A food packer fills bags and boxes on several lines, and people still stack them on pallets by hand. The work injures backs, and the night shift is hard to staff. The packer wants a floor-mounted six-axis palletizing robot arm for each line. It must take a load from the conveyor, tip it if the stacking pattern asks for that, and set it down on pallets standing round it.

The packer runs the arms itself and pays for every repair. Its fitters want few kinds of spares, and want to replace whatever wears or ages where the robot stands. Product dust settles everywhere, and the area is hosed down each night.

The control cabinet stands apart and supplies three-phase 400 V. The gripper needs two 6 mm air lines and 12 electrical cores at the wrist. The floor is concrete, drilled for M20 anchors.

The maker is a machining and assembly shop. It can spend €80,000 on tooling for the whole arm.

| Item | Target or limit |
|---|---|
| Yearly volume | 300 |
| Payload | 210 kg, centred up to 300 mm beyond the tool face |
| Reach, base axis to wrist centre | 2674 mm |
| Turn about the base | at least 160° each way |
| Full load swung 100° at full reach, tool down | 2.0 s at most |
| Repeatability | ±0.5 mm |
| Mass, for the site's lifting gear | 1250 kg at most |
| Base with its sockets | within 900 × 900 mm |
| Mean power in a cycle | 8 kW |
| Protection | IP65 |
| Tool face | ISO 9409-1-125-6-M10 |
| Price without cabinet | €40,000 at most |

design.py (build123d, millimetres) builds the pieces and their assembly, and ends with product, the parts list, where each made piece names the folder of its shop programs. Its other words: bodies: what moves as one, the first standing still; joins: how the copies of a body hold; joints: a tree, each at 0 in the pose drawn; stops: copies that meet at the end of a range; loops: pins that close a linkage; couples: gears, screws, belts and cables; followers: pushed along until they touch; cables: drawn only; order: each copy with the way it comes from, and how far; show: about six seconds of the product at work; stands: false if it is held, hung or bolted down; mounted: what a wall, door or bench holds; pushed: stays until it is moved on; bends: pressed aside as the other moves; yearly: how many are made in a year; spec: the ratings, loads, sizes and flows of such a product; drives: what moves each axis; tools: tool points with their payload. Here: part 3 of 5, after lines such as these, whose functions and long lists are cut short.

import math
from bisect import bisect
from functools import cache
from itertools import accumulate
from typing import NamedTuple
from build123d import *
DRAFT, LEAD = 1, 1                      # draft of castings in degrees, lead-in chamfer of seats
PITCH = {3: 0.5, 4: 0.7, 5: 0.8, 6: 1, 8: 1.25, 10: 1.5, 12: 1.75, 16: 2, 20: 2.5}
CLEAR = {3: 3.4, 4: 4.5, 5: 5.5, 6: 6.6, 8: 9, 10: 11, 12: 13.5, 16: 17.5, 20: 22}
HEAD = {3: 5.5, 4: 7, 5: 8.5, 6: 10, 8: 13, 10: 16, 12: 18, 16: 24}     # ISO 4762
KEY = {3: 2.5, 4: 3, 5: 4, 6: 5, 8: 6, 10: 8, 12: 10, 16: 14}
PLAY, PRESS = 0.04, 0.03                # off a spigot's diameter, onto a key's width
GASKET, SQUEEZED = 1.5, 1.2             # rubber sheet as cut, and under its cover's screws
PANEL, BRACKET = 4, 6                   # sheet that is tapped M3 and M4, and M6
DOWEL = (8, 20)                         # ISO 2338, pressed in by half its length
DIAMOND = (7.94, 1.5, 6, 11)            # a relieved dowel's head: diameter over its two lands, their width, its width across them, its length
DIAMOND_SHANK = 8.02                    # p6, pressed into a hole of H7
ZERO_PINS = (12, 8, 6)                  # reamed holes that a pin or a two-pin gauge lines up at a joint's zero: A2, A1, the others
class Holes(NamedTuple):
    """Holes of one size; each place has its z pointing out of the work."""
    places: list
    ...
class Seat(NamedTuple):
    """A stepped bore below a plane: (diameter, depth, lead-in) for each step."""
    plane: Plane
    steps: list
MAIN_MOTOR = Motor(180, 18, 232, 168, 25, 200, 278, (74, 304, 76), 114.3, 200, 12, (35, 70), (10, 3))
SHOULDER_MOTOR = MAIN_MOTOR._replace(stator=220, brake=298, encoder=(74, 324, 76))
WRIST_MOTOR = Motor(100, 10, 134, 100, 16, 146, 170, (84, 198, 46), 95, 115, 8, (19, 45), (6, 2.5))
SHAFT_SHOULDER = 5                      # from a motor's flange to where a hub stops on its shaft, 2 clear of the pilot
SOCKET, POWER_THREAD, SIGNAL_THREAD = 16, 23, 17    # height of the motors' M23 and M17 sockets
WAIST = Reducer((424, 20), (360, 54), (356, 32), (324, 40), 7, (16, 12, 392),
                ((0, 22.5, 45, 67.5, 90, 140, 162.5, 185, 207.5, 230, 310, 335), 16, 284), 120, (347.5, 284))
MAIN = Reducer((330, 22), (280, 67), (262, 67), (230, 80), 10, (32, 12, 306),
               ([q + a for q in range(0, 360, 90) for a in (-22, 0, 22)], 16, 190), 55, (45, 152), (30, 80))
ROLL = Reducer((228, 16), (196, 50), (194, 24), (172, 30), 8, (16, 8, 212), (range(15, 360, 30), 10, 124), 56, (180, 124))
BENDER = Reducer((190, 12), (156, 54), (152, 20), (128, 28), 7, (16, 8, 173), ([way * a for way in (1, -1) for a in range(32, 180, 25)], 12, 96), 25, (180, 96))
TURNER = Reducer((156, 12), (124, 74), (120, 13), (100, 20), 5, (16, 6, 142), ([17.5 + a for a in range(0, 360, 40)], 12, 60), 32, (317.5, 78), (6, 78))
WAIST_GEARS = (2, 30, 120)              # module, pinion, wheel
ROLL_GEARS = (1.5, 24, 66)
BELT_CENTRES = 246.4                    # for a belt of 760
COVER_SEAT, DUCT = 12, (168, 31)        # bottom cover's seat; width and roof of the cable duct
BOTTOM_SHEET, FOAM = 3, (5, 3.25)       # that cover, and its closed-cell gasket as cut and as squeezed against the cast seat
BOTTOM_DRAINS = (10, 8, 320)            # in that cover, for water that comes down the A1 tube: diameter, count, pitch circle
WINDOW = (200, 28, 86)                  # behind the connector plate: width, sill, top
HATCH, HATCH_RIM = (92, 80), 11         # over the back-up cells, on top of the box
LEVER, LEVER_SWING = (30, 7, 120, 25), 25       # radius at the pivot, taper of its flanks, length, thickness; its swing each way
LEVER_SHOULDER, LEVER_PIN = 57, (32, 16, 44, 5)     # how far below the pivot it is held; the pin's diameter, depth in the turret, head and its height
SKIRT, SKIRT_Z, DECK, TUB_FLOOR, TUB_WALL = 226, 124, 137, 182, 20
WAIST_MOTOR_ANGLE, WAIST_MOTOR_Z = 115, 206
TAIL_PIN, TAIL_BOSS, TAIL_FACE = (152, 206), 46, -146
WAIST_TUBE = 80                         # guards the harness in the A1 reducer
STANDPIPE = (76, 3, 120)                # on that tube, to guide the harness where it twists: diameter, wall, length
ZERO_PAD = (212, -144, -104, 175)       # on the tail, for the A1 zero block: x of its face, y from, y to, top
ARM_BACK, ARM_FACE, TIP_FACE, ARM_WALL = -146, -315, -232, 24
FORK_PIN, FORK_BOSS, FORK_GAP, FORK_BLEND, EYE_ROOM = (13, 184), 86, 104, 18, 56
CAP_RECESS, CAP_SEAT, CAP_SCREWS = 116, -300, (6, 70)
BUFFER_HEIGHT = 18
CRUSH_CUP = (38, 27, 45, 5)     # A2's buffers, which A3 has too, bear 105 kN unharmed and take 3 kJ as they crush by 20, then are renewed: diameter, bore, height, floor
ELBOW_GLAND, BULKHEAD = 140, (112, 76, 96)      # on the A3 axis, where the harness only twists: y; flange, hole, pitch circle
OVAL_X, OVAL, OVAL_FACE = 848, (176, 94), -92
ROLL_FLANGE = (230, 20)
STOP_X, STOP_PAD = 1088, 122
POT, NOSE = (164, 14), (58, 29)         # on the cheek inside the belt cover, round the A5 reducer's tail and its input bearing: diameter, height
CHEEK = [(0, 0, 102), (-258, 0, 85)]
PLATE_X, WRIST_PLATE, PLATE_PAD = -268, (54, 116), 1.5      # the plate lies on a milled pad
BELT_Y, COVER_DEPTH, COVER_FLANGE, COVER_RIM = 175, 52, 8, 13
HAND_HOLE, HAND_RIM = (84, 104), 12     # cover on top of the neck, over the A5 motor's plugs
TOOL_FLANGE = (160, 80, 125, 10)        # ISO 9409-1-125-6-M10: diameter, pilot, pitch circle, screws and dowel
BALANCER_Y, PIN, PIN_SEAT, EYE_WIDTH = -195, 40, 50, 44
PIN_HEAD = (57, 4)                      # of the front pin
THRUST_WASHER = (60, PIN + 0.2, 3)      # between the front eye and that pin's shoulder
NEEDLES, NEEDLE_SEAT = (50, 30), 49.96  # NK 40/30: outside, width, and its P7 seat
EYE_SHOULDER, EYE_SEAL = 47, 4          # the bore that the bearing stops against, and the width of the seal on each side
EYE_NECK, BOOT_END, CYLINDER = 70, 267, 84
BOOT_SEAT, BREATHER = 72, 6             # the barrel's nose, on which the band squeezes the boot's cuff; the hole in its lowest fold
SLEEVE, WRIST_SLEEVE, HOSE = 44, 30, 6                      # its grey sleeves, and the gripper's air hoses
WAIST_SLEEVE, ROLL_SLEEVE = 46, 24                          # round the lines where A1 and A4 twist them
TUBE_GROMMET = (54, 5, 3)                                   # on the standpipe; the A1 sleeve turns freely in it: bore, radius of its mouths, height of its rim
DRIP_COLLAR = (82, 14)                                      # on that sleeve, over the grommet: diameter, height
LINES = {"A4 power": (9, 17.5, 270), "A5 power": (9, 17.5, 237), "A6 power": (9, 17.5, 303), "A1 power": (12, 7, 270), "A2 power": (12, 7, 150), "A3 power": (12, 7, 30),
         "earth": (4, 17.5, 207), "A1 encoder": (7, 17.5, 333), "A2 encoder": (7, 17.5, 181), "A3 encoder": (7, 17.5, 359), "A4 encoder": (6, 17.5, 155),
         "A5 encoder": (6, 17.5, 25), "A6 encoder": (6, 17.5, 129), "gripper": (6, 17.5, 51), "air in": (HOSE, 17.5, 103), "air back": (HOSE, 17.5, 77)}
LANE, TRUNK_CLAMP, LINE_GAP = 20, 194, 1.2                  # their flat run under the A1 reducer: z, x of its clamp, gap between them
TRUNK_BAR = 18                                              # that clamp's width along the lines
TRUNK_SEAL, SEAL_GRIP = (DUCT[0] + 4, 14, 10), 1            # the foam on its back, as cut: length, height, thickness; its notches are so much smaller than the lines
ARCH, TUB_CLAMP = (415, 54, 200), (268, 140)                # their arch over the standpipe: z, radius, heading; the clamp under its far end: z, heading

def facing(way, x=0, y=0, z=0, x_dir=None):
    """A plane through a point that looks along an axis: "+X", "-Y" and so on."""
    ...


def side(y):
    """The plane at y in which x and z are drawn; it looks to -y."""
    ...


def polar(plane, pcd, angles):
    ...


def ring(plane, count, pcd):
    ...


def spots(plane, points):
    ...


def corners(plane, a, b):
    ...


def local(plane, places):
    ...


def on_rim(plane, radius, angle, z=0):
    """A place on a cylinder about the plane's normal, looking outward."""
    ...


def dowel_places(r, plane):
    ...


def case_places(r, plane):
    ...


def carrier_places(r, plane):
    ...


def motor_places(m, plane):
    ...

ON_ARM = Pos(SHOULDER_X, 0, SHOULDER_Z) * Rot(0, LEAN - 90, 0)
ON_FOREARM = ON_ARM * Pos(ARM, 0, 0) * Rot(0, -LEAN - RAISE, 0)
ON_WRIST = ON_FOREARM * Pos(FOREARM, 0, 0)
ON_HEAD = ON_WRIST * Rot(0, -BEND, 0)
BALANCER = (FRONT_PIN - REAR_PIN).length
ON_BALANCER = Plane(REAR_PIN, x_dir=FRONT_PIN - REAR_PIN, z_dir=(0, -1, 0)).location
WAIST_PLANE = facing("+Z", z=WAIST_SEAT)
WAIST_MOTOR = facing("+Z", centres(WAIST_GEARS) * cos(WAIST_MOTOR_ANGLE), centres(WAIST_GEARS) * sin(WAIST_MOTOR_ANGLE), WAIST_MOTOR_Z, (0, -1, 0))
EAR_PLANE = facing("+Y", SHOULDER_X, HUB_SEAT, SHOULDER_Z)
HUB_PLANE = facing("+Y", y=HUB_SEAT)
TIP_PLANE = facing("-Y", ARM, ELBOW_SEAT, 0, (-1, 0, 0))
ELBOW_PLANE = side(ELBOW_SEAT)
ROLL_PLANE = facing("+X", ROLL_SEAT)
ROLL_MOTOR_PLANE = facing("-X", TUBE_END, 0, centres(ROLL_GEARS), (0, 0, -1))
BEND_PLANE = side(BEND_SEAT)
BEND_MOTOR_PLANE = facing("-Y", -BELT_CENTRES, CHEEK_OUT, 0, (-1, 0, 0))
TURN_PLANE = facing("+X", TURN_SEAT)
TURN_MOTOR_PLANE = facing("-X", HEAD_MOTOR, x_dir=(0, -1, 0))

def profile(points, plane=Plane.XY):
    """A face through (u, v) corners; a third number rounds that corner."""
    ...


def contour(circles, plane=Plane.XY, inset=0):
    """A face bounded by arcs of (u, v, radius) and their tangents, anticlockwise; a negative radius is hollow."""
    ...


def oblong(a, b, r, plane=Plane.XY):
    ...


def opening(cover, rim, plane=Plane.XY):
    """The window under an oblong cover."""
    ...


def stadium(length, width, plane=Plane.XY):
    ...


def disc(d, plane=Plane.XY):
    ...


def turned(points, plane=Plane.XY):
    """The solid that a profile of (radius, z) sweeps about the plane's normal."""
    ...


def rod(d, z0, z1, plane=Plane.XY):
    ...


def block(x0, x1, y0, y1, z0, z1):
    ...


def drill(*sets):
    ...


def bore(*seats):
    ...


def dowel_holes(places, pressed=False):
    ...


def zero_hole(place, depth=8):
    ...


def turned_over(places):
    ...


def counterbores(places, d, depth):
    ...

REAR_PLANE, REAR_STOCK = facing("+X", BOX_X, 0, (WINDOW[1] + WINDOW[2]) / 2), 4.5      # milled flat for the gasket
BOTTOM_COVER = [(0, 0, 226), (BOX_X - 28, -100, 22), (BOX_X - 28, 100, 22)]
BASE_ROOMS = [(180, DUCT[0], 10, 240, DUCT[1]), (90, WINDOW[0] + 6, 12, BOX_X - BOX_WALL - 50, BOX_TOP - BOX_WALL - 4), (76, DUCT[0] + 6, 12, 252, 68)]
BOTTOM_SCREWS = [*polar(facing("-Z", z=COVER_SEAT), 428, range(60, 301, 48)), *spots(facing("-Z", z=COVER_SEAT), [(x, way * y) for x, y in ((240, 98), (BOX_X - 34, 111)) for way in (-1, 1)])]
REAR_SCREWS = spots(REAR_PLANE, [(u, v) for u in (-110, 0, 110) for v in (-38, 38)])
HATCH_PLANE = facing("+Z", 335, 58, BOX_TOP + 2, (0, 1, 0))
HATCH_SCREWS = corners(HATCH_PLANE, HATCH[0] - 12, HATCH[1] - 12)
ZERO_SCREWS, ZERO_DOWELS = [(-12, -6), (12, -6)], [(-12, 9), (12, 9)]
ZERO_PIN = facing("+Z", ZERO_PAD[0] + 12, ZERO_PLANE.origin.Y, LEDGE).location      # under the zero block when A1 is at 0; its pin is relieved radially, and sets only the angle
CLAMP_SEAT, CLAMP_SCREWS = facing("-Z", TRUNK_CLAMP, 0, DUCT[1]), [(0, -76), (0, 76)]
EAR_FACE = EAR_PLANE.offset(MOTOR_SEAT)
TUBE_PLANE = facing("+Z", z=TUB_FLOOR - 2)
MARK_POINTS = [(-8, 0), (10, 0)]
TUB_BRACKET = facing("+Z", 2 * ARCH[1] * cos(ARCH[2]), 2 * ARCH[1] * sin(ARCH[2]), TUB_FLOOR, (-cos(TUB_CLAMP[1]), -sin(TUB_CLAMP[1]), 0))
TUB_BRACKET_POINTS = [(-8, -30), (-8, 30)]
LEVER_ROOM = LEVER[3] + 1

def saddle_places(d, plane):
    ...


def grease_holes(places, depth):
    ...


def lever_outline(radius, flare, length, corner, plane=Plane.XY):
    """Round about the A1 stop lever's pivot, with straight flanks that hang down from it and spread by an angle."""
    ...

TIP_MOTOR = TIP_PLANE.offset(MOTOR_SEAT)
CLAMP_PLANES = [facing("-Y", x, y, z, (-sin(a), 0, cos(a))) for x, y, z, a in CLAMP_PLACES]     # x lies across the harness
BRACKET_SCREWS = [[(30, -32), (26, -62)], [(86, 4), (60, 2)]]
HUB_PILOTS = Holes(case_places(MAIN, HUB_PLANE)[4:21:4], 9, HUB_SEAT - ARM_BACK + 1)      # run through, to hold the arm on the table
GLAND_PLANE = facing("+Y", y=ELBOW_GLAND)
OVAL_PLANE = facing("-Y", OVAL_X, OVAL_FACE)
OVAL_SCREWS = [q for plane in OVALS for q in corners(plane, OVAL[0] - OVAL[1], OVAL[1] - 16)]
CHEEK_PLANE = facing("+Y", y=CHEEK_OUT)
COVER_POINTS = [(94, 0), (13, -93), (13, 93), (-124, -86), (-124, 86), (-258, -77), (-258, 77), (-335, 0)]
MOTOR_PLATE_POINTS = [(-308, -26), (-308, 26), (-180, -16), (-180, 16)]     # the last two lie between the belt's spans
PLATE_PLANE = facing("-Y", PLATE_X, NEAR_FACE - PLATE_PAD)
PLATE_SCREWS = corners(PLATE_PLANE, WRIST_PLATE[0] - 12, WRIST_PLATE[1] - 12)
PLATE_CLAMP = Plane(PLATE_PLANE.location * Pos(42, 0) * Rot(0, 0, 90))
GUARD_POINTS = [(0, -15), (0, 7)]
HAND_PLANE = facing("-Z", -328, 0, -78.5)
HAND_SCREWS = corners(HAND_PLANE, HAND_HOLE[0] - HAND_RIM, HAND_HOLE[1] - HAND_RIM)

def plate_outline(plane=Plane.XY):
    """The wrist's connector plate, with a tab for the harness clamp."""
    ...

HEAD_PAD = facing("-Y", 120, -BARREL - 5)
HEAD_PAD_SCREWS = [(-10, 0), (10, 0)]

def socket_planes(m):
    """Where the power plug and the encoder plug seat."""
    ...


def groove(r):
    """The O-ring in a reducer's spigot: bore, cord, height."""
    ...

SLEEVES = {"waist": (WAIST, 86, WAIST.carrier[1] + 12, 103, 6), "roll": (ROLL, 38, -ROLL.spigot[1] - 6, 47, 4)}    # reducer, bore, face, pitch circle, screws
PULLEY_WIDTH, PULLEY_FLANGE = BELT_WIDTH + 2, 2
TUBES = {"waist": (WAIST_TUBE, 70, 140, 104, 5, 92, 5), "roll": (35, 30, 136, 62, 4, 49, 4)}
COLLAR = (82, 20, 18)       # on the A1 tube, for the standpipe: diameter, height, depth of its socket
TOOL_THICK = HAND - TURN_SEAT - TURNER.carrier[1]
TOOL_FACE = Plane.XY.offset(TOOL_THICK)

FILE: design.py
SEALING_CAP = (25, 7)       # shuts the A6 reducer's grease in
TOOL_RECESS, TOOL_HUB, TOOL_GRIP = 8, (118, 6), 12      # depth of the tool's pilot; diameter and depth of the hub that centres on the carrier; under the screws' heads
TOOL_COUNTERBORES = counterbores(carrier_places(TURNER, TOOL_FACE.offset(-TOOL_RECESS)), 19, TOOL_THICK - TOOL_RECESS - TOOL_GRIP)
TOOL_GREASE = [on_rim(Plane.XY, TOOL_FLANGE[0] / 2, 157.5, 9)]      # the outlet of A6, from a way in its carrier
TOOL_HOLES = [Holes(polar(TOOL_FACE, TOOL_FLANGE[2], range(0, 360, 60)), TOOL_FLANGE[3], 16, "tap"), Holes(polar(TOOL_FACE, TOOL_FLANGE[2], [-90]), TOOL_FLANGE[3], 12, "ream"),
              Holes(carrier_places(TURNER, Plane.XY.offset(TOOL_GRIP)), CLEAR[TURNER.carrier_screws[1]], TOOL_GRIP + 1),
              *grease_holes(TOOL_GREASE, (TOOL_FLANGE[0] - TURNER.ways[1]) / 2), Holes(turned_over(polar(Plane.XY, TURNER.ways[1], [157.5])), 5, 9),
              dowel_holes(turned_over(dowel_places(TURNER, Plane.XY))), zero_hole(on_rim(Plane.XY, TOOL_FLANGE[0] / 2, -90, 12))]


def make_tool_flange():
    r, hub, deep = TOOL_FLANGE[0] / 2, TOOL_HUB[0] / 2, TOOL_HUB[1]
    with BuildPart() as p:
        add(turned([(0, -deep), (hub - 0.5, -deep), (hub, 0.5 - deep), (hub, 1), (r - 1, 1), (r, 2), (r, TOOL_THICK - 2), (r - 2, TOOL_THICK), (0, TOOL_THICK)]))
        bore(Seat(facing("-Z", z=-deep), [(TURNER.carrier[0], deep, 0.5)]), Seat(TOOL_FACE, [(TOOL_FLANGE[1], TOOL_RECESS, LEAD), (SEALING_CAP[0], TOOL_THICK + 1, 0.5)]), *TOOL_COUNTERBORES)
        drill(*TOOL_HOLES)
    return p.part


# ---- Balancer: z along its pins, toward the near side ----
ROD_THREAD = (24, 2)
EYE_SEAT = Seat(Plane.XY.offset(EYE_WIDTH / 2), [(NEEDLE_SEAT, (EYE_WIDTH + NEEDLES[1]) / 2, 0.5), (EYE_SHOULDER, EYE_WIDTH, 0)])
GAS_BORE, GLAND_END, PISTON = 72, 320, (352, 382)
EYE_HOLES = [Holes([facing("+X", EYE_NECK).location], ROD_THREAD[0], 28, "tap", ROD_THREAD[1])]


def eye_body():
    with BuildPart() as p:
        for way in (1, -1):
            extrude(contour([(0, 0, 42), (30, 0, 34)], Plane.XY if way > 0 else facing("-Z")), EYE_WIDTH / 2, taper=2)
        add(turned([(0, 40), (21, 40), (36, 52, 3), (37, EYE_NECK), (0, EYE_NECK)], facing("+X")))
    return p.part


def make_rear_eye():
    with BuildPart() as p:
        add(eye_body())
        bore(EYE_SEAT)
        drill(*EYE_HOLES)
    return p.part


def make_balancer_rod():
    """The rod is hollow and its piston has ports, so the gas fills the whole cylinder and pushes on the rod's section."""
    (back, front), r = PISTON, GAS_BORE / 2 - 0.05
    with BuildPart() as p:
        add(turned([(0, EYE_NECK - 25), (ROD_THREAD[0] / 2, EYE_NECK - 25), (ROD_THREAD[0] / 2, EYE_NECK), (34, EYE_NECK), (34, EYE_NECK + 18), (25, EYE_NECK + 18),
                    (25, back), (r, back), (r, front), (18, front), (18, EYE_NECK + 32), (0, EYE_NECK + 32)], facing("+X")))
        add([rod(6, back, front, Plane(q)) for q in ring(facing("+X"), 6, 60)], mode=Mode.SUBTRACT)
    return p.part


def make_balancer_barrel():
    """x = 0 at the front pin; the stroke squeezes 1.37 litres of nitrogen to 1.02, from 120 to 161 bar."""
    r, nose, gland = CYLINDER / 2, BOOT_END - 22 - BALANCER, GLAND_END - BALANCER
    with BuildPart() as p:
        add(turned([(25.05, nose), (BOOT_SEAT / 2, nose), (BOOT_SEAT / 2, BOOT_END - BALANCER), (r, BOOT_END - BALANCER), (r, -128, 6), (26, -104), (21, -30), (0, -30),
                    (0, -138), (GAS_BORE / 2, -138), (GAS_BORE / 2, gland), (25.05, gland)], facing("+X")))
        add(rod(72, -EYE_WIDTH / 2, EYE_WIDTH / 2))
        bore(EYE_SEAT)
        add(rod(14, r - 4, r + 7, Plane((BOOT_END + 62 - BALANCER, 0, 0), z_dir=(0, -1, -1))))      # charging valve
    return p.part


def make_boot():
    x0, x1, folds, cuff = EYE_NECK + 2, BOOT_END, 9, CYLINDER / 2
    step = (x1 - x0 - 32) / folds / 2
    crests = [(46 if k % 2 else 37.5, x0 + 16 + k * step) for k in range(1, 2 * folds)]
    with BuildPart() as p:
        add(turned([(33.7, x0), (39, x0), (39, x0 + 16), *crests, (cuff, x1 - 16), (cuff, x1), (35, x1), (35, x1 - 16), *[(q - 2, x) for q, x in crests[::-1]], (33.7, x0 + 16)], facing("+X")))
        add(rod(BREATHER, 0, CYLINDER, facing("+Y", crests[0][1])), mode=Mode.SUBTRACT)
    return p.part

def band_clamp(inside):
    with BuildPart() as p:
        add(turned([(inside / 2, 0), (inside / 2 + 3, 0, 1), (inside / 2 + 3, 10, 1), (inside / 2, 10)], facing("+X")))
        add(block(0, 10, inside / 2 + 1, inside / 2 + 11, -9, 9))
    return p.part


FLOAT = 1       # side play at the cast faces of the fork
FRONT_PIN_ENDS = (ARM_BACK + 24, BALANCER_Y - EYE_WIDTH / 2 - THRUST_WASHER[2] - FLOAT, CAP_SEAT)      # y of the tip, the shoulder and the head
REAR_PIN_ENDS = (BALANCER_Y - EYE_WIDTH / 2 - 0.3, BALANCER_Y + EYE_WIDTH / 2 + 0.3, TAIL_FACE + 54)      # y of the tip, the collar and the shank's end
JOURNAL, FRONT_SHANK, REAR_SHANK, PIN_COLLAR = PIN - 0.01, PIN_SEAT - PLAY, PIN_SEAT + 0.06, 60      # the front pin slides in, the rear one is pressed
NIPPLE = (8, 1, 5.5)        # DIN 71412: thread, pitch, length
COUPLER_WAY = 16            # through the rear cap, for a grease gun's coupler of 15
REAR_CAP_SCREW, REAR_CAP_PCD = 5, 26        # their heads stand clear of that way


def pin_grease_holes(ends, way):
    """From a nipple in a pin's tip to the gap between its bearing and a seal."""
    tip, z = [facing("-Z").location], abs(BALANCER_Y - ends[0]) + way * (NEEDLES[1] / 2 + 1.5)
    return [Holes(tip, NIPPLE[0], 8, "tap", NIPPLE[1]), Holes(tip, 6, z + 2), Holes([on_rim(Plane.XY, PIN / 2, 120, z)], 2.5, PIN / 2)]


REAR_PIN_HOLES = [Holes(ring(facing("-Z"), 3, REAR_CAP_PCD), REAR_CAP_SCREW, 14, "tap"), *pin_grease_holes(REAR_PIN_ENDS, 1)]
FRONT_PIN_HOLES = [Holes([Pos(0, 0, FRONT_PIN_ENDS[0] - CAP_SEAT)], 12, 20, "tap"), *pin_grease_holes(FRONT_PIN_ENDS, -1)]      # the first is for a puller


def pin_sizes(ends):
    """Lengths of a pin's journal and of the whole."""
    return abs(ends[1] - ends[0]), abs(ends[2] - ends[0])


def balancer_pin(ends, shank, holes, head=None):
    """A journal for the needle bearing at z = 0, then the shank that sits in the casting: a cap clamps its head, or it is pressed in up to a collar."""
    (journal, length), a, b = pin_sizes(ends), JOURNAL / 2, shank / 2
    if head:
        r, t = head[0] / 2, head[1]
        rest = [(b - 1, journal), (b, journal + 1), (b, length - t), (r, length - t), (r, length - 0.5), (r - 0.5, length)]
    else:
        r, face = PIN_COLLAR / 2, TAIL_FACE - ends[0]
        rest = [(r - 4, journal), (r, journal + 4), (r, face), (b, face), (b, length - 1), (b - 1, length)]
    with BuildPart() as p:
        add(turned([(0, 0), (a - 1, 0), (a, 1), (a, journal), *rest, (0, length)]))
        drill(*holes)
    return p.part


SPACER = (54, PIN + 0.2, ARM_BACK - BALANCER_Y - EYE_WIDTH / 2 - FLOAT)
FRONT_CAP, REAR_CAP = (92, 10), (78, 14, 50, 6)       # diameter, thickness, recess
FRONT_CAP_HOLES = [Holes(ring(Plane.XY.offset(FRONT_CAP[1]), *CAP_SCREWS), 6, FRONT_CAP[1], "sink")]
REAR_CAP_HOLES = [Holes(polar(Plane.XY.offset(REAR_CAP[1] - REAR_CAP[3]), REAR_CAP_PCD, (60, 180, 300)), CLEAR[REAR_CAP_SCREW], REAR_CAP[1] - REAR_CAP[3]),
                  Holes([Pos(0, 0, REAR_CAP[1] - REAR_CAP[3])], COUPLER_WAY, REAR_CAP[1] - REAR_CAP[3])]


def plain_ring(outside, inside, width):
    with BuildPart() as p:
        Cylinder(outside / 2, width, align=(Align.CENTER, Align.CENTER, Align.MIN))
        Hole(inside / 2)
    return p.part


def cap(size, holes):
    d, t, *recess = size
    with BuildPart() as p:
        add(turned([(0, 0), (d / 2, 0), (d / 2, t - 1.5), (d / 2 - 1.5, t), (0, t)]))
        if recess:
            bore(Seat(Plane.XY.offset(t), [(*recess, LEAD)]))
        drill(*holes)
    return p.part


def make_front_pin():
    return balancer_pin(FRONT_PIN_ENDS, FRONT_SHANK, FRONT_PIN_HOLES, PIN_HEAD)


def make_rear_pin():
    return balancer_pin(REAR_PIN_ENDS, REAR_SHANK, REAR_PIN_HOLES)


def make_spacer():
    return plain_ring(*SPACER)


def make_front_cap():
    return cap(FRONT_CAP, FRONT_CAP_HOLES)


def make_rear_cap():
    return cap(REAR_CAP, REAR_CAP_HOLES)


# ---- Sheet pieces ----
class Plate(NamedTuple):
    """A flat piece: its outline with its windows, and the holes that are drilled or tapped afterwards."""
    face: Face
    thick: float
    holes: list = []


def pierced(face, d, points):
    return face - [disc(d, Plane((u, v, 0))) for u, v in points]


def tapped(thick, size, points, fine=0):
    return Holes(spots(Plane.XY.offset(thick), points), size, thick + 2 * PITCH[size], "tap", fine)


STANDOFF = 10                                       # between the hatch and the battery board
AIR_THREAD, AIR_SHANK = (10, 1), 14                 # bulkhead elbows
BOARD, BOARD_PLUG, CELL_Y = (64, 52, 1.6), (0, 21.5), 8.8
BOARD_POINTS = [(u, v) for u in (-28, 28) for v in (-22, 22)]
USER_SOCKET, AIR_PORTS = (0, 30), [(-9, -32), (9, -32)]     # on the wrist's plate
GROMMET, A6_LEADS = 24, [(9, 0, -4), (6, 0, 6)]     # its hole, which lets the leads' plugs through; their diameters and places
HEAD_CLAMP = (-42, -6)
SADDLE_FOOT, OVAL_SHEET, GUARD_PLATE = 2, 3, 2
REAR_PLATE = (236, 90, 6)       # the base's connector plate: width, height, corner


@cache
def plates():
    bottom = pierced(contour(BOTTOM_COVER, inset=2), CLEAR[5], local(facing("-Z", z=COVER_SEAT), BOTTOM_SCREWS))
    rear = pierced(oblong(*REAR_PLATE), CLEAR[5], local(REAR_PLANE, REAR_SCREWS))
    oval = pierced(stadium(*OVAL), CLEAR[5], local(OVAL_PLANE, OVAL_SCREWS[:4]))
    hatch = pierced(oblong(*HATCH, 6), CLEAR[4], local(HATCH_PLANE, HATCH_SCREWS))
    hand = pierced(oblong(*HAND_HOLE, 6), CLEAR[4], local(HAND_PLANE, HAND_SCREWS))
    half, reach = DUCT[0] / 2 - 2, WAIST_TUBE / 2 + 14 - TRUNK_CLAMP
    end, high = TRUNK_SEAL[0] / 2, TRUNK_SEAL[1]
    strip = profile([(-end, 0), (end, 0), (end, high, 3), (-end, high, 3)])
    wrist = pierced(plate_outline(), CLEAR[4], local(PLATE_PLANE, PLATE_SCREWS + saddle_places(WRIST_SLEEVE, PLATE_CLAMP)))
    feet, (u, v) = local(Plane.XY, saddle_places(SLEEVE, Plane.XY)), HEAD_CLAMP
    head_feet = [(u, v + w) for w, _ in local(Plane.XY, saddle_places(WRIST_SLEEVE, Plane.XY))]
    lower, upper = BRACKET_SCREWS
    x = -BELT_CENTRES
    motor = contour([(-308, -26, 10), (x - 41, -41, 11), (x, 0, 61), (-180, -26, 14), (-180, 26, 14), (x, 0, 61), (x - 41, 41, 11), (-308, 26, 10)])
    return {
        "bottom_cover": Plate(pierced(bottom, BOTTOM_DRAINS[0], local(Plane.XY, ring(Plane.XY, *BOTTOM_DRAINS[1:]))), BOTTOM_SHEET),
        "bottom_gasket": Plate(bottom - [disc(WAIST.spigot[0] + 12), *(oblong(*size, facing("+Z", x)) for *size, x, _ in BASE_ROOMS)], FOAM[0]),
        "battery_hatch": Plate(hatch, PANEL, [tapped(PANEL, 3, BOARD_POINTS)]),
        "hatch_gasket": Plate(hatch - opening(HATCH, HATCH_RIM), GASKET),
        # Between the harness and the turning A1 carrier
        "cable_guard": Plate(pierced(profile([(TRUNK_BAR / 2, -half, 4), (TRUNK_BAR / 2, half, 4), (-50, half, 20), (reach, 44, 12), (reach, -44, 12), (-50, -half, 20)]), CLEAR[4], CLAMP_SCREWS), GUARD_PLATE),
        # One above the lines and one below, stuck to the trunk clamp's halves. They shut the connector box off from the drained room under A1
        "trunk_seal": Plate((strip - [disc(d - SEAL_GRIP, facing("+Z", lane(name))) for name, (d, *_) in LINES.items()]).face(), TRUNK_SEAL[2]),
        "hand_cover": Plate(hand, OVAL_SHEET),
        "hand_gasket": Plate(hand - opening(HAND_HOLE, HAND_RIM), GASKET),
        "connector_gasket": Plate(rear - oblong(WINDOW[0], WINDOW[2] - WINDOW[1], 4), GASKET),
        "zero_mark": Plate(pierced(profile([(-20, -17, 2), (20, -17, 2), (20, 17, 2), (-20, 17, 2), (-20, 3), (-16, 0), (-20, -3)]), CLEAR[5], MARK_POINTS), 4),
        "lower_bracket": Plate(pierced(contour([(*feet[0], 12), (*lower[1], 11), (*feet[1], 12)]), CLEAR[6], lower), BRACKET, [tapped(BRACKET, 6, feet)]),
        "upper_bracket": Plate(pierced(contour([(*feet[0], 12), (feet[1][0], 0, 20), (*upper[0], 10), (feet[1][0], 0, 20)]), CLEAR[6], upper), BRACKET, [tapped(BRACKET, 6, feet)]),
        "elbow_gasket": Plate(pierced(disc(BULKHEAD[0]) - disc(BULKHEAD[1]), CLEAR[5], local(Plane.XY, ring(Plane.XY, 4, BULKHEAD[2]))), GASKET),
        "oval_cover": Plate(oval, OVAL_SHEET),
        "oval_gasket": Plate(oval - stadium(OVAL[0] - 32, OVAL[1] - 32), GASKET),
        "motor_plate": Plate(motor - disc(WRIST_MOTOR.pilot + 0.3, Plane((x, 0, 0))) - [stadium(10, CLEAR[6], Plane((*q, 0))) for q in MOTOR_PLATE_POINTS], 8,
                             [tapped(8, 8, local(Plane.XY, motor_places(WRIST_MOTOR, Plane((x, 0, 0)))))]),
        "belt_gasket": Plate(pierced(contour(CHEEK, inset=1.5) - contour(CHEEK, inset=COVER_RIM + 4), CLEAR[5], COVER_POINTS), GASKET),
        "wrist_plate": Plate(pierced(pierced(wrist, 20, [USER_SOCKET]), GROMMET, [(0, 0)]), PANEL, [tapped(PANEL, AIR_THREAD[0], AIR_PORTS, AIR_THREAD[1])]),
        "wrist_gasket": Plate(wrist - oblong(WRIST_PLATE[0] - 20, WRIST_PLATE[1] - 24, 8), GASKET),
        "head_bracket": Plate(pierced(profile([(20, -12, 3), (20, 12, 3), (u + 12, 12, 2), (u + 12, v + 33, 3), (u - 14, v + 33, 3), (u - 14, v - 33, 3), (u + 12, v - 33, 3), (u + 12, -12, 2)]),
                                      CLEAR[5], HEAD_PAD_SCREWS), 4, [tapped(4, 4, head_feet)]),
    }


def plate(name):
    face, thick, holes = plates()[name]
    with BuildPart() as p:
        extrude(face, thick, (0, 0, 1))
        drill(*holes)
    return p.part


def make_bottom_cover():
    return plate("bottom_cover")


def make_bottom_gasket():
    return plate("bottom_gasket")


def make_connector_gasket():
    return plate("connector_gasket")


def make_battery_hatch():
    return plate("battery_hatch")


def make_hatch_gasket():
    return plate("hatch_gasket")


def make_cable_guard():
    return plate("cable_guard")


def make_trunk_seal():
    return plate("trunk_seal")


def make_hand_cover():
    return plate("hand_cover")


def make_hand_gasket():
    return plate("hand_gasket")


def make_zero_mark():
    return plate("zero_mark")


def make_lower_bracket():
    return plate("lower_bracket")


def make_upper_bracket():
    return plate("upper_bracket")


def make_elbow_gasket():
    return plate("elbow_gasket")


def make_oval_gasket():
    return plate("oval_gasket")


def make_oval_cover():
    return plate("oval_cover")


def make_motor_plate():
    return plate("motor_plate")


def make_belt_gasket():
    return plate("belt_gasket")


def make_wrist_gasket():
    return plate("wrist_gasket")


def make_wrist_plate():
    return plate("wrist_plate")


def make_head_bracket():
    return plate("head_bracket")


# The guard: x across the wall that it stands on, y along it, z up
GUARD_SHEET, GUARD_RADIUS, GUARD_FOOT, GUARD_WALL = 5, 7.5, (-12, -44, 16), 12
GUARD_FIN = [(16, 12.5), (16, 44, 2), (-105, 14, 2), (-92, -16, 2), (-49, -9), (-49, 14.5, 1.5), (-44, 14.5, 1.5), (-44, 12.5)]       # y, z
GUARD_HOLES = Holes(spots(Plane.XY.offset(GUARD_SHEET), GUARD_POINTS), CLEAR[4], GUARD_SHEET + 1)


def make_wrist_guard():
    t, r, (x0, y0, y1) = GUARD_SHEET, GUARD_RADIUS, GUARD_FOOT
    with BuildPart() as p:
        extrude(profile([(x0, 0), (GUARD_WALL + t, 0, r + t), (GUARD_WALL + t, r + t + 1), (GUARD_WALL, r + t + 1), (GUARD_WALL, t, r), (x0, t)], side(y1)), y1 - y0)
        extrude(profile(GUARD_FIN, facing("+X", GUARD_WALL)), t)
        drill(GUARD_HOLES)
    return p.part


# The bracket in the tub, whose clamp ends the length in which A1 twists the harness: x from the bundle's middle to its upright
TUB_BEND, TUB_FOOT, TUB_WIDTH, TUB_UPRIGHT = 7.5, -20, 84, TUB_CLAMP[0] - TUB_FLOOR + 12
TUB_SADDLE = facing("-X", SLEEVE / 2, 0, TUB_CLAMP[0] - TUB_FLOOR)
TUB_BRACKET_HOLES = [Holes(spots(Plane.XY.offset(BRACKET), TUB_BRACKET_POINTS), CLEAR[6], BRACKET + 1), Holes(saddle_places(SLEEVE, TUB_SADDLE), 6, BRACKET + 2, "tap")]


def make_tub_bracket():
    t, r, x = BRACKET, TUB_BEND, SLEEVE / 2
    with BuildPart() as p:
        extrude(profile([(TUB_FOOT, 0), (x + t, 0, r + t), (x + t, TUB_UPRIGHT), (x, TUB_UPRIGHT), (x, t, r), (TUB_FOOT, t)], side(0)), TUB_WIDTH / 2, both=True)
        drill(*TUB_BRACKET_HOLES)
    return p.part


def make_battery_board():
    with BuildPart() as p:
        pegs = [(-23.25 * way, y + 6 * way) for way in (1, -1) for y in (CELL_Y, -CELL_Y)]      # of the two AA holders
        extrude(pierced(pierced(oblong(*BOARD[:2], 2), 3.2, BOARD_POINTS), 2.6, pegs), BOARD[2], (0, 0, 1))
    return p.part


# ---- Milled pieces ----
# The connector plate's sockets stand in one low row on a wedge and look down, so that the lower arm passes over the cabinet's plugs and cables
REAR_FLANGE, WEDGE, WEDGE_TILT = 6, (168, 52, 4), 15        # thickness of the flange; the wedge's width, height and corner
WEDGE_FOOT = facing("+Z", 0, -5, REAR_FLANGE)
SOCKET_PLANE = Plane(WEDGE_FOOT.location * Pos(0, 0, 8) * Rot(WEDGE_TILT, 0, 0))
POWER_SEAL, POWER_WINDOW, POWER_SCREWS = 2, (66, 36, 5), [(u, v) for u in (-41.5, 41.5) for v in (-16, 16)]     # Han 10 B bulkhead housing; its seal as squeezed
WRIST_SOCKET, SIGNAL_SOCKET, SOCKET_HOLE, SOCKET_SCREWS = (-66, 0), (66, 0), 23, 24.5       # round sockets with a flange of 31
SIGNAL_SCREWS = [(u + i * SOCKET_SCREWS / 2, v + j * SOCKET_SCREWS / 2) for u, v in (SIGNAL_SOCKET, WRIST_SOCKET) for i in (-1, 1) for j in (-1, 1)]
AIR_INLETS, WEDGE_DEPTH = [(92, 7), (92, -11)], 20
SOCKET_SEATS = counterbores(spots(SOCKET_PLANE, (SIGNAL_SOCKET, WRIST_SOCKET)), SOCKET_HOLE, WEDGE_DEPTH - 2)
WEDGE_HOLES = [Holes(spots(SOCKET_PLANE, POWER_SCREWS), 4, 12, "tap"), Holes(spots(SOCKET_PLANE, SIGNAL_SCREWS), 3, 12, "tap")]
REAR_HOLES = [Holes(spots(Plane.XY.offset(REAR_FLANGE), local(REAR_PLANE, REAR_SCREWS)), CLEAR[5], REAR_FLANGE + 1), tapped(REAR_FLANGE, AIR_THREAD[0], AIR_INLETS, AIR_THREAD[1])]


def make_connector_plate():
    with BuildPart() as p:
        extrude(oblong(*WEDGE, WEDGE_FOOT), WEDGE_DEPTH)
        split(bisect_by=SOCKET_PLANE, keep=Keep.BOTTOM)
        extrude(oblong(*REAR_PLATE), REAR_FLANGE)
        extrude(oblong(*POWER_WINDOW, SOCKET_PLANE), -WEDGE_DEPTH, mode=Mode.SUBTRACT)
        bore(*SOCKET_SEATS)
        drill(*WEDGE_HOLES, *REAR_HOLES)
    return p.part


LEVER_EYE = Seat(Plane.XY.offset(LEVER[3]), [(LEVER_PIN[0] + 0.5, LEVER[3] + 0.5, 0.5)])


def lever_face(plane=Plane.XY):
    return lever_outline(LEVER[0], -LEVER[1], LEVER[2], 3, plane)


def make_stop_lever():
    with BuildPart() as p:
        extrude(lever_face(), LEVER[3])
        bore(LEVER_EYE)
    return p.part


STOP_PIN_HOLE = Holes([Pos(0, 0, LEVER_ROOM + LEVER_PIN[3])], CLEAR[12], LEVER_ROOM + LEVER_PIN[1] + LEVER_PIN[3] + 1)
CUP_SEAT = Seat(Plane.XY.offset(CRUSH_CUP[2]), [(CRUSH_CUP[1], CRUSH_CUP[2] - CRUSH_CUP[3], 0.5)])
CUP_HOLE = Holes([Pos(0, 0, CRUSH_CUP[3])], CLEAR[8], CRUSH_CUP[3] + 1)


def stop_pin_body():
    """z = 0 lies in the floor of the lever's pocket."""
    (_, depth, head, high), r = LEVER_PIN, (LEVER_PIN[0] - PLAY) / 2
    return turned([(0, -depth), (r - LEAD, -depth), (r, LEAD - depth), (r, LEVER_ROOM), (head / 2, LEVER_ROOM), (head / 2, LEVER_ROOM + high - 1), (head / 2 - 1, LEVER_ROOM + high), (0, LEVER_ROOM + high)])


def make_stop_pin():
    with BuildPart() as p:
        add(stop_pin_body())
        drill(STOP_PIN_HOLE)
    return p.part


def make_shoulder_buffer():
    with BuildPart() as p:
        add(rod(CRUSH_CUP[0], 0, CRUSH_CUP[2]))
        bore(CUP_SEAT)
        drill(CUP_HOLE)
    return p.part


# The fixed block of the A4 limiter, whose dog is an option; seen along the forearm: x across, y out from the drum's pad
STOP_OUTLINE = [(42, 0), (42, 20, 3), (-40, 20, 6), (-86, -12, 3), (-77, -24, 3), (-40, 0, 8)]
STOP_THICK, STOP_HEIGHT, STOP_BUFFER, STOP_GAPS = 20, 38, (2, 12), [(-68, -4), (16, 50)]
STOP_HOLES = [Holes([facing("+Y", u, 20, STOP_THICK / 2).location for u in (-26, 26)], CLEAR[6], 21), Holes([facing("-Z", *STOP_BUFFER).location], 6, 13, "tap")]


def make_roll_stop():
    with BuildPart() as p:
        extrude(profile(STOP_OUTLINE), STOP_HEIGHT)
        for x0, x1 in STOP_GAPS:
            add(block(x0, x1, -40, 40, STOP_THICK, STOP_HEIGHT), mode=Mode.SUBTRACT)
        drill(*STOP_HOLES)
    return p.part


ZERO_BLOCK = (40, 36, 34, 24)       # width, height, and how far its bottom and its top stand off the turret's tail
ZERO_FLOOR = 14                     # under its screws' heads
ZERO_COUNTERBORES = counterbores(spots(Plane.XY.offset(ZERO_BLOCK[2]), ZERO_SCREWS), 11, ZERO_BLOCK[2] - ZERO_FLOOR)
ZERO_HOLES = [Holes(spots(Plane.XY.offset(ZERO_FLOOR), ZERO_SCREWS), CLEAR[6], ZERO_FLOOR + 1),
              Holes([facing("+Y", 0, ZERO_BLOCK[1] / 2, ZERO_PIN.position.X - ZERO_PAD[0]).location], ZERO_PINS[1], ZERO_BLOCK[1] + 1, "ream"),
              dowel_holes(turned_over(spots(Plane.XY, ZERO_DOWELS)))]


def zero_outline(x):
    _, high, bottom, top = ZERO_BLOCK
    return profile([(-high / 2, 0), (high / 2, 0), (high / 2, top, 3), (-high / 2, bottom, 3)], facing("+X", x))


def make_zero_block():
    with BuildPart() as p:
        extrude(zero_outline(0), ZERO_BLOCK[0] / 2, both=True)
        bore(*ZERO_COUNTERBORES)
        drill(*ZERO_HOLES)
    return p.part


GUIDE = (50, 36, 16, 6)     # length, width, thickness, corner
GUIDE_COUNTERBORES = counterbores(spots(Plane.XY.offset(GUIDE[2]), [(-12, 0), (12, 0)]), 11, 7)


def make_harness_guide():
    with BuildPart() as p:
        extrude(oblong(*GUIDE[:2], GUIDE[3]), GUIDE[2])
        bore(*GUIDE_COUNTERBORES)
        drill(Holes([s.plane.location for s in GUIDE_COUNTERBORES], CLEAR[6], GUIDE[2]))
    return p.part


# ---- Bought: fittings ----
def screw(standard, d, length):
    with BuildPart() as p:
        if standard == "ISO4762":
            add(turned([(0, -length), (d / 2 - 0.5, -length), (d / 2, 0.5 - length), (d / 2, 0), (HEAD[d] / 2, 0), (HEAD[d] / 2, 0.9 * d), (HEAD[d] / 2 - 0.1 * d, d), (0, d)]))
        elif standard == "ISO10642":
            add(turned([(0, -length), (d / 2 - 0.5, -length), (d / 2, 0.5 - length), (d / 2, -0.62 * d), (1.12 * d, 0), (0, 0)]))
        else:
            add(turned([(0, -length), (d / 2 - 0.5, -length), (d / 2, 0.5 - length), (d / 2, 0), (0, 0)]))
        with BuildSketch(Plane.XY.offset(d * (standard == "ISO4762"))):
            RegularPolygon({"ISO4762": KEY[d], "ISO10642": 2 * d / 3, "ISO4026": d / 2}[standard] / 2, 6, major_radius=False)
        extrude(amount=-0.45 * d, mode=Mode.SUBTRACT)
    return p.part


def make_dowel():
    r, length = DOWEL[0] / 2, DOWEL[1]
    with BuildPart() as p:
        add(turned([(0, 0), (r - 0.8, 0), (r, 0.8), (r, length - 0.8), (r - 0.8, length), (0, length)]))
    return p.part


def make_diamond_dowel():
    """Its head is relieved along x, the way to the pilot or the round dowel that centres its joint, so that it only clocks the joint."""
    (r, length), (d, land, width, head) = (DIAMOND_SHANK / 2, DOWEL[1]), DIAMOND
    top, half = Plane.XY.offset(length), [(land / 2, -d / 2), (width / 2, 0), (land / 2, d / 2)]
    with BuildPart() as p:
        add(turned([(0, 0), (r - 0.8, 0), (r, 0.8), (r, length - head), (d / 2, length - head), (d / 2, length - 0.8), (d / 2 - 0.8, length), (0, length)]))
        for way in (1, -1):
            extrude(profile([(way * u, v) for u, v in [*half, (r, d / 2), (r, -d / 2)]], top), head, (0, 0, -1), mode=Mode.SUBTRACT)
    return p.part


def o_ring(r):
    inner, cord, _ = groove(r)
    with BuildPart() as p:
        Torus((inner + cord) / 2, cord / 2)
    return p.part


SEAL_FIT = 0.2      # a rubber-cased seal is so much larger than its seat, ISO 6194


def lip_seal(inside, outside, width):
    """Its closed back lies on z = 0; the open side looks to +z."""
    i, o, t = inside / 2, (outside + SEAL_FIT) / 2, 1 if width > EYE_SEAL else 0.6
    with BuildPart() as p:
        add(turned([(i + t, 0), (o, 0), (o, width), (o - 1.5 * t, width), (o - 1.5 * t, 2 * t), (i + 2.5 * t, 2 * t), (i + 2 * t, width - t), (i, width - 2 * t)]))
    return p.part


def make_sealing_cap():
    r, width = (SEALING_CAP[0] + SEAL_FIT) / 2, SEALING_CAP[1]
    with BuildPart() as p:
        add(turned([(r - 2, 0), (r - 0.5, 0), (r, 1), (r, width), (0, width), (0, width - 2), (r - 2, width - 2)]))
    return p.part


def saddle(d, size):
    """A two-screw saddle clamp; the harness runs along y."""
    r, t, foot = d / 2, SADDLE_FOOT, d / 2 + 18
    with BuildPart() as p:
        with BuildSketch(side(9)):
            with BuildLine():
                Polyline((r + t, r), (r + t, t), (foot, t), (foot, 0), (r, 0), (r, r))
                ThreePointArc((r, r), (0, d), (-r, r))
                Polyline((-r, r), (-r, 0), (-foot, 0), (-foot, t), (-r - t, t), (-r - t, r))
                ThreePointArc((-r - t, r), (0, d + t), (r + t, r))
            make_face()
        extrude(amount=18, dir=(0, -1, 0))
        if d == SLEEVE:     # the large ones have two bands
            add(block(-foot, foot, -3, 3, 8, d + t), mode=Mode.SUBTRACT)
        drill(Holes(saddle_places(d, Plane.XY.offset(t)), CLEAR[size], t))
    return p.part


# The bulkhead's sockets inside the elbow, for the leads of A4, A5 and A6 and the gripper, and its two hose couplings
BULKHEAD_BACK, SLIM_PLUG = 12, 42
POWER_PORTS, SIGNAL_PORTS = polar(facing("-Z", z=-BULKHEAD_BACK), 48, (90, 210, 330)), [*polar(facing("-Z", z=-BULKHEAD_BACK), 52, (30, 150, 270)), facing("-Z", z=-BULKHEAD_BACK).location]
HOSE_PORTS, SLIM_THREADS = polar(facing("-Z", z=-BULKHEAD_BACK), 60, (0, 180)), (15, 12)


def make_harness_gland():
    """The potted end of the arm's harness, which grips the sleeve."""
    flange, hole, pcd = BULKHEAD
    with BuildPart() as p:
        add(turned([(0, -BULKHEAD_BACK), (hole / 2 - 3, -BULKHEAD_BACK), (hole / 2 - 2, 0), (flange / 2, 0), (flange / 2, 6), (38, 6), (29, 18), (29, 26), (26, 30), (SLEEVE / 2 + 0.5, 30), (SLEEVE / 2, 14), (0, 14)]))
        add([rod(thread, 0, SOCKET - 4, Plane(q)) for thread, ports in zip(SLIM_THREADS, (POWER_PORTS, SIGNAL_PORTS)) for q in ports])
        add([rod(HOSE, -10, 0, Plane(q)) for q in HOSE_PORTS], mode=Mode.SUBTRACT)
        drill(Holes(ring(Plane.XY.offset(6), 4, pcd), CLEAR[5], 6))
    return p.part


def lane(name):
    """The y at which a line passes the trunk clamp."""
    widths = [d + LINE_GAP for d, *_ in LINES.values()]
    k = list(LINES).index(name)
    return sum(widths[:k]) + (widths[k] - sum(widths)) / 2


def make_trunk_clamp():
    """A split bar that holds the lines side by side, and the cable guard under the duct's roof."""
    height = 19
    with BuildPart() as p:
        extrude(oblong(TRUNK_BAR, DUCT[0] - 4, 2), height)
        add([rod(d, -TRUNK_BAR / 2, TRUNK_BAR / 2, facing("+X", 0, -lane(name), DUCT[1] - GUARD_PLATE - LANE)) for name, (d, *_) in LINES.items()], mode=Mode.SUBTRACT)
        drill(Holes(spots(Plane.XY.offset(height), CLAMP_SCREWS), CLEAR[4], height))
        bore(*counterbores(spots(Plane.XY.offset(height), CLAMP_SCREWS), 7.5, 5))
    return p.part


def tube_liner(name, wall, rim):
    """A bush with a bell mouth in a cable tube's free end, on which z = 0 lies."""
    r = (TUBES[name][1] + PLAY) / 2
    with BuildPart() as p:
        add(turned([(r - wall, 16), (r - wall, -3, wall + 1), (r + rim, -3), (r + rim, 0), (r, 0), (r, 15), (r - 1, 16)]))
    return p.part


def make_grease_nipple():
    r, length = NIPPLE[0] / 2, NIPPLE[2]
    with BuildPart() as p:
        with BuildSketch():
            RegularPolygon(4.5, 6, major_radius=False)
        extrude(amount=3)
        add(turned([(0, -length), (r, -length), (r, 3), (2.3, 5), (3.25, 7, 1), (2, 10), (0, 10)]))
    return p.part


def make_power_socket():
    with BuildPart() as p:
        extrude(oblong(93, 43, 3), 4)
        extrude(oblong(73, 40, 4), 28)
        extrude(oblong(64, 34, 3), -18)
        extrude(oblong(64, 32, 3, Plane.XY.offset(28)), -16, mode=Mode.SUBTRACT)
        drill(Holes(spots(Plane.XY.offset(4), POWER_SCREWS), CLEAR[4], 4))
    return p.part


def round_socket():
    with BuildPart() as p:
        extrude(oblong(31, 31, 3), 3)
        add(turned([(0, -16), (11, -16), (11, 0), (12.5, 0), (12.5, 22), (10, 22), (10, 10), (0, 10)]))
        drill(Holes(corners(Plane.XY.offset(3), SOCKET_SCREWS, SOCKET_SCREWS), CLEAR[3], 3))
    return p.part


def flange_seal(face, size, points, gap):
    """The flat seal that is sold with a socket; the screws squeeze it into the gap."""
    with BuildPart() as p:
        extrude(pierced(face, CLEAR[size], points), gap * GASKET / SQUEEZED)
    return p.part


def make_power_seal():
    return flange_seal(oblong(93, 43, 3) - oblong(*POWER_WINDOW), 4, POWER_SCREWS, POWER_SEAL)


def make_socket_seal():
    return flange_seal(oblong(31, 31, 3) - disc(SOCKET_HOLE), 3, local(Plane.XY, corners(Plane.XY, SOCKET_SCREWS, SOCKET_SCREWS)), SQUEEZED)


def make_user_socket():
    with BuildPart() as p:
        add(turned([(0, -16), (9.9, -16), (9.9, -PANEL - 1.5), (10.5, -PANEL - 0.4), (10.5, -PANEL), (9.9, -PANEL), (9.9, 0), (15, 0), (15, 3), (12, 3), (12, 12), (9, 12), (9, 4), (0, 4)]))
    return p.part


def make_grommet():
    """A split grommet that seals on each of the A6 motor's leads."""
    r = GROMMET / 2 + 0.8       # squeezed by the hole
    with BuildPart() as p:
        add(turned([(0, -PANEL - 2), (r - 1, -PANEL - 2), (r + 1, -PANEL), (r, -PANEL), (r, 0), (r + 2, 0), (r + 1, 3), (0, 3)]))
        add([rod(d, -PANEL - 2, 3, facing("+Z", x, y)) for d, x, y in A6_LEADS], mode=Mode.SUBTRACT)
    return p.part


def tube_grommet(name, holes):
    """A split grommet in a cable tube's mouth, on which z = 0 lies; its holes are (diameter, x, y)."""
    r = TUBES[name][1] / 2 + 0.2
    with BuildPart() as p:
        add(turned([(0, -16), (r - 1, -16), (r, -14), (r, 0), (r + 4, 0), (r + 4, 3), (0, 3)]))
        add([rod(d, -16, 3, facing("+Z", x, y)) for d, x, y in holes], mode=Mode.SUBTRACT)
    return p.part


def make_tube_grommet():
    """A hard, slippery guide in the standpipe's mouth, on which z = 0 lies. It keeps the sleeve off the steel, and lets the twist of A1 pass."""
    r, (inside, mouth, rim) = (TUBES["waist"][1] + PLAY) / 2, TUBE_GROMMET
    with BuildPart() as p:
        add(turned([(inside / 2, -16, mouth), (r - 1, -16), (r, -14), (r, 0), (r + 4, 0), (r + 4, rim), (inside / 2, rim, mouth)]))
    return p.part


def make_drip_collar():
    """The A1 sleeve hangs from it. It only lies on the grommet's rim, turns there with the sleeve, and covers the gap round it."""
    rim, height, r = DRIP_COLLAR[0] / 2, DRIP_COLLAR[1], WAIST_SLEEVE / 2
    with BuildPart() as p:
        add(turned([(r, 0, 1), (rim, 0), (rim, 2), (r + 3, 4), (r + 3, height), (r, height, 2)]))
    return p.part


def make_air_fitting():
    """A swivelling push-in elbow that takes a hose on each side of its plate."""
    r, hose = AIR_THREAD[0] / 2, HOSE / 2
    with BuildPart() as p:
        add(turned([(hose, -AIR_SHANK), (r - 0.7, -AIR_SHANK), (r - 0.7, -7), (r, -6), (r, 0), (7, 0), (7, 6), (5, 7), (5, 20, 3), (0, 20), (0, 16), (2, 16), (2, -2), (hose, -2)]))
        add(turned([(0, 3), (4.5, 3), (4.5, 10), (6, 11), (6, 24), (hose, 24), (hose, 12), (0, 12)], facing("-Y", z=14)))
        add(rod(3, 0, 12, facing("-Y", z=14)), mode=Mode.SUBTRACT)
    return p.part


def buffer(d):
    with BuildPart() as p:
        add(turned([(0, -10), (3, -10), (3, 0), (d / 2, 0), (d / 2, BUFFER_HEIGHT, 4), (0, BUFFER_HEIGHT)]))
    return p.part


LUG, WASHER = 1, 1.6      # thickness of the earth lug, and of M6 and M8 washers


def make_earth_lug():
    with BuildPart() as p:
        extrude(contour([(0, 0, 6), (14, 0, 3)]), LUG)
        add(rod(6, 11, 22, facing("+X", z=3.2)))
        add(rod(6.4, 0, LUG), mode=Mode.SUBTRACT)
    return p.part


def make_hub_plug():
    with BuildPart() as p:
        add(turned([(0, -8), (HUB_PILOTS.d / 2 - 0.5, -8), (HUB_PILOTS.d / 2 + 0.15, -7), (HUB_PILOTS.d / 2 + 0.15, 0), (0, 0)]))
    return p.part


def make_standoff():
    with BuildPart() as p:
        with BuildSketch():
            RegularPolygon(2.75, 6, major_radius=False)
        extrude(amount=STANDOFF)
        add(rod(3, -PANEL, 0))
        add(rod(3, STANDOFF - 6, STANDOFF), mode=Mode.SUBTRACT)
    return p.part

# ---- Where things sit ----
FRAMES = {"base": Location(), "turret": Location(), "lower arm": ON_ARM, "forearm": ON_FOREARM, "wrist": ON_WRIST, "head": ON_HEAD}


def on(link, plane, z=0, turn=0):
    return FRAMES[link] * plane.location * Pos(0, 0, z) * Rot(0, 0, turn)


FLIP = Rot(180, 0, 0)
A1_UNIT = on("base", WAIST_PLANE)
A1_WHEEL = on("base", WAIST_PLANE, 0, WAIST_MOTOR_ANGLE + 180 / WAIST_GEARS[2])
A1_MOTOR = on("turret", WAIST_MOTOR)
A1_ROTOR = on("turret", WAIST_MOTOR, 0, WAIST_MOTOR_ANGLE + 270)
A2_CASE, A2_UNIT, A2_MOTOR = on("lower arm", HUB_PLANE), on("turret", EAR_PLANE), on("turret", EAR_FACE)
A3_CASE, A3_UNIT, A3_MOTOR = on("forearm", ELBOW_PLANE), on("lower arm", TIP_PLANE), on("lower arm", TIP_MOTOR)
A4_UNIT = on("forearm", ROLL_PLANE)
A4_WHEEL = on("forearm", ROLL_PLANE, 0, 90 + 180 / ROLL_GEARS[2])
A4_MOTOR = on("forearm", ROLL_MOTOR_PLANE)
A4_FLANGE = on("forearm", ROLL_PLANE, ROLL.carrier[1])
A5_CASE, A5_UNIT, A5_MOTOR = on("wrist", BEND_PLANE), on("head", BEND_PLANE), on("wrist", BEND_MOTOR_PLANE)
A6_UNIT, A6_MOTOR = on("head", TURN_PLANE), on("head", TURN_MOTOR_PLANE)
A6_FLANGE = on("head", TURN_PLANE, TURNER.carrier[1])
A1_GEAR = A1_WHEEL * Pos(0, 0, SLEEVES["waist"][2])
A4_GEAR = A4_WHEEL * Pos(0, 0, SLEEVES["roll"][2]) * FLIP
A1_PINION, A4_PINION = A1_ROTOR * Pos(0, 0, -MAIN_MOTOR.shaft[1]), A4_MOTOR * Pos(0, 0, -WRIST_MOTOR.shaft[1])
MOTOR_PULLEY, INPUT_PULLEY = A5_MOTOR * Pos(0, 0, -SHAFT_SHOULDER) * FLIP, on("wrist", facing("+Y", y=BELT_Y - 1))
NOSE_END, PULLEY_END = on("wrist", CHEEK_PLANE, NOSE[1]), INPUT_PULLEY * Pos(0, 0, PULLEY_WIDTH + PULLEY_FLANGE)
REAR_PANEL = on("base", REAR_PLANE, SQUEEZED + REAR_FLANGE)
SOCKET_PANEL = on("base", REAR_PLANE, SQUEEZED) * SOCKET_PLANE.location
WRIST_PANEL = on("wrist", PLATE_PLANE, SQUEEZED + PANEL)
POWER_PLACE = SOCKET_PANEL * Pos(0, 0, POWER_SEAL)
WRIST_POWER_PLACE, SIGNAL_PLACE = (SOCKET_PANEL * Pos(*q, SQUEEZED) for q in (WRIST_SOCKET, SIGNAL_SOCKET))
BELT_COVER = ON_WRIST * Pos(0, SQUEEZED, 0)
PIPE_FOOT = on("turret", TUBE_PLANE, TUBES["waist"][4] + COLLAR[1] - COLLAR[2])
TUBE_TOP = PIPE_FOOT * Pos(0, 0, STANDPIPE[2])
BULKHEAD_PLACE = on("forearm", GLAND_PLANE, SQUEEZED)
TRUNK_SEAL_PLACES = [facing(way, TRUNK_CLAMP + TRUNK_BAR / 2 + x, 0, LANE).location for way, x in (("+X", 0), ("-X", TRUNK_SEAL[2]))]
BOARD_PLACE = on("base", HATCH_PLANE, SQUEEZED - STANDOFF) * FLIP
TUB_CLAMP_PLACE = TUB_BRACKET.location * TUB_SADDLE.location
ROLL_TUBE = A4_FLANGE * Pos(0, 0, ROLL_FLANGE[1] - 8)
STOP_PLACE = on("forearm", facing("+X", STOP_X - STOP_THICK / 2, 0, STOP_PAD))
ARM_CLAMPS = [on("lower arm", plane, BRACKET) for plane in CLAMP_PLANES]
WRIST_CLAMPS = [on("wrist", PLATE_CLAMP, SQUEEZED + PANEL), on("head", HEAD_PAD, 4) * Pos(*HEAD_CLAMP) * Rot(0, 0, 90)]
FRONT_AXLE = on("lower arm", facing("-Y", FORK_PIN[0], 0, FORK_PIN[1]))
REAR_AXLE = on("turret", facing("-Y", TAIL_PIN[0], 0, TAIL_PIN[1]))
REAR_CAP_PLACE = REAR_AXLE * Pos(0, 0, -REAR_PIN_ENDS[0])
BARREL_PLACE = ON_BALANCER * Pos(BALANCER, 0, 0)
EYES = (ON_BALANCER, BARREL_PLACE)
# Each reducer's carrier, for the dowel that clocks the link on it
CARRIERS = {"A1": (WAIST, A1_UNIT), "A2": (MAIN, A2_UNIT), "A3": (MAIN, A3_UNIT), "A4": (ROLL, A4_UNIT), "A5": (BENDER, A5_UNIT), "A6": (TURNER, A6_UNIT)}
# Each motor's place and kind, and the way its two plugs are turned
MOTORS = {"A1": (A1_MOTOR, MAIN_MOTOR, 180, 180), "A2": (A2_MOTOR, SHOULDER_MOTOR, 0, 0), "A3": (A3_MOTOR, MAIN_MOTOR, -20, 0),
          "A4": (A4_MOTOR, WRIST_MOTOR, 130, 90), "A5": (A5_MOTOR, WRIST_MOTOR, 0, 0), "A6": (A6_MOTOR, WRIST_MOTOR, 210, -110)}
A6_ENCODER = A6_MOTOR * Rot(0, 0, 90)       # its socket looks down, to swing clear of the guard
PLUGS = {axis: [part * plane.location * Rot(0, 0, a) for part, plane, a in zip((place, A6_ENCODER if axis == "A6" else place), socket_planes(m), turns)]
         for axis, (place, m, *turns) in MOTORS.items()}


class Screws(NamedTuple):
    body: str
    size: int
    length: int
    places: list
    finish: str = "blackened steel"
    standard: str = "ISO4762"


def at(place, z=0):
    return Plane(place * Pos(0, 0, z))


def within(place, holes, z=0):
    return [place * q * Pos(0, 0, z) for q in holes]


def case_screws(body, r, length, place, *finish):
    return Screws(body, r.case_screws[1], length, case_places(r, at(place, r.flange[1])), *finish)


def motor_screws(body, axis, length, washer=0):
    place, m, *_ = MOTORS[axis]
    return Screws(body, m.screw, length, motor_places(m, at(place, m.flange + washer)))


def set_screw(body, size, length, place, holes, hub, inside):
    return Screws(body, size, length, within(place, holes[0].places, length - (hub - inside) / 2), standard="ISO4026")


def grease_plugs(body, places, frame=None, size=(10, 10)):
    return Screws(body, *size, within(frame or FRAMES[body], places, -1), standard="ISO4026")
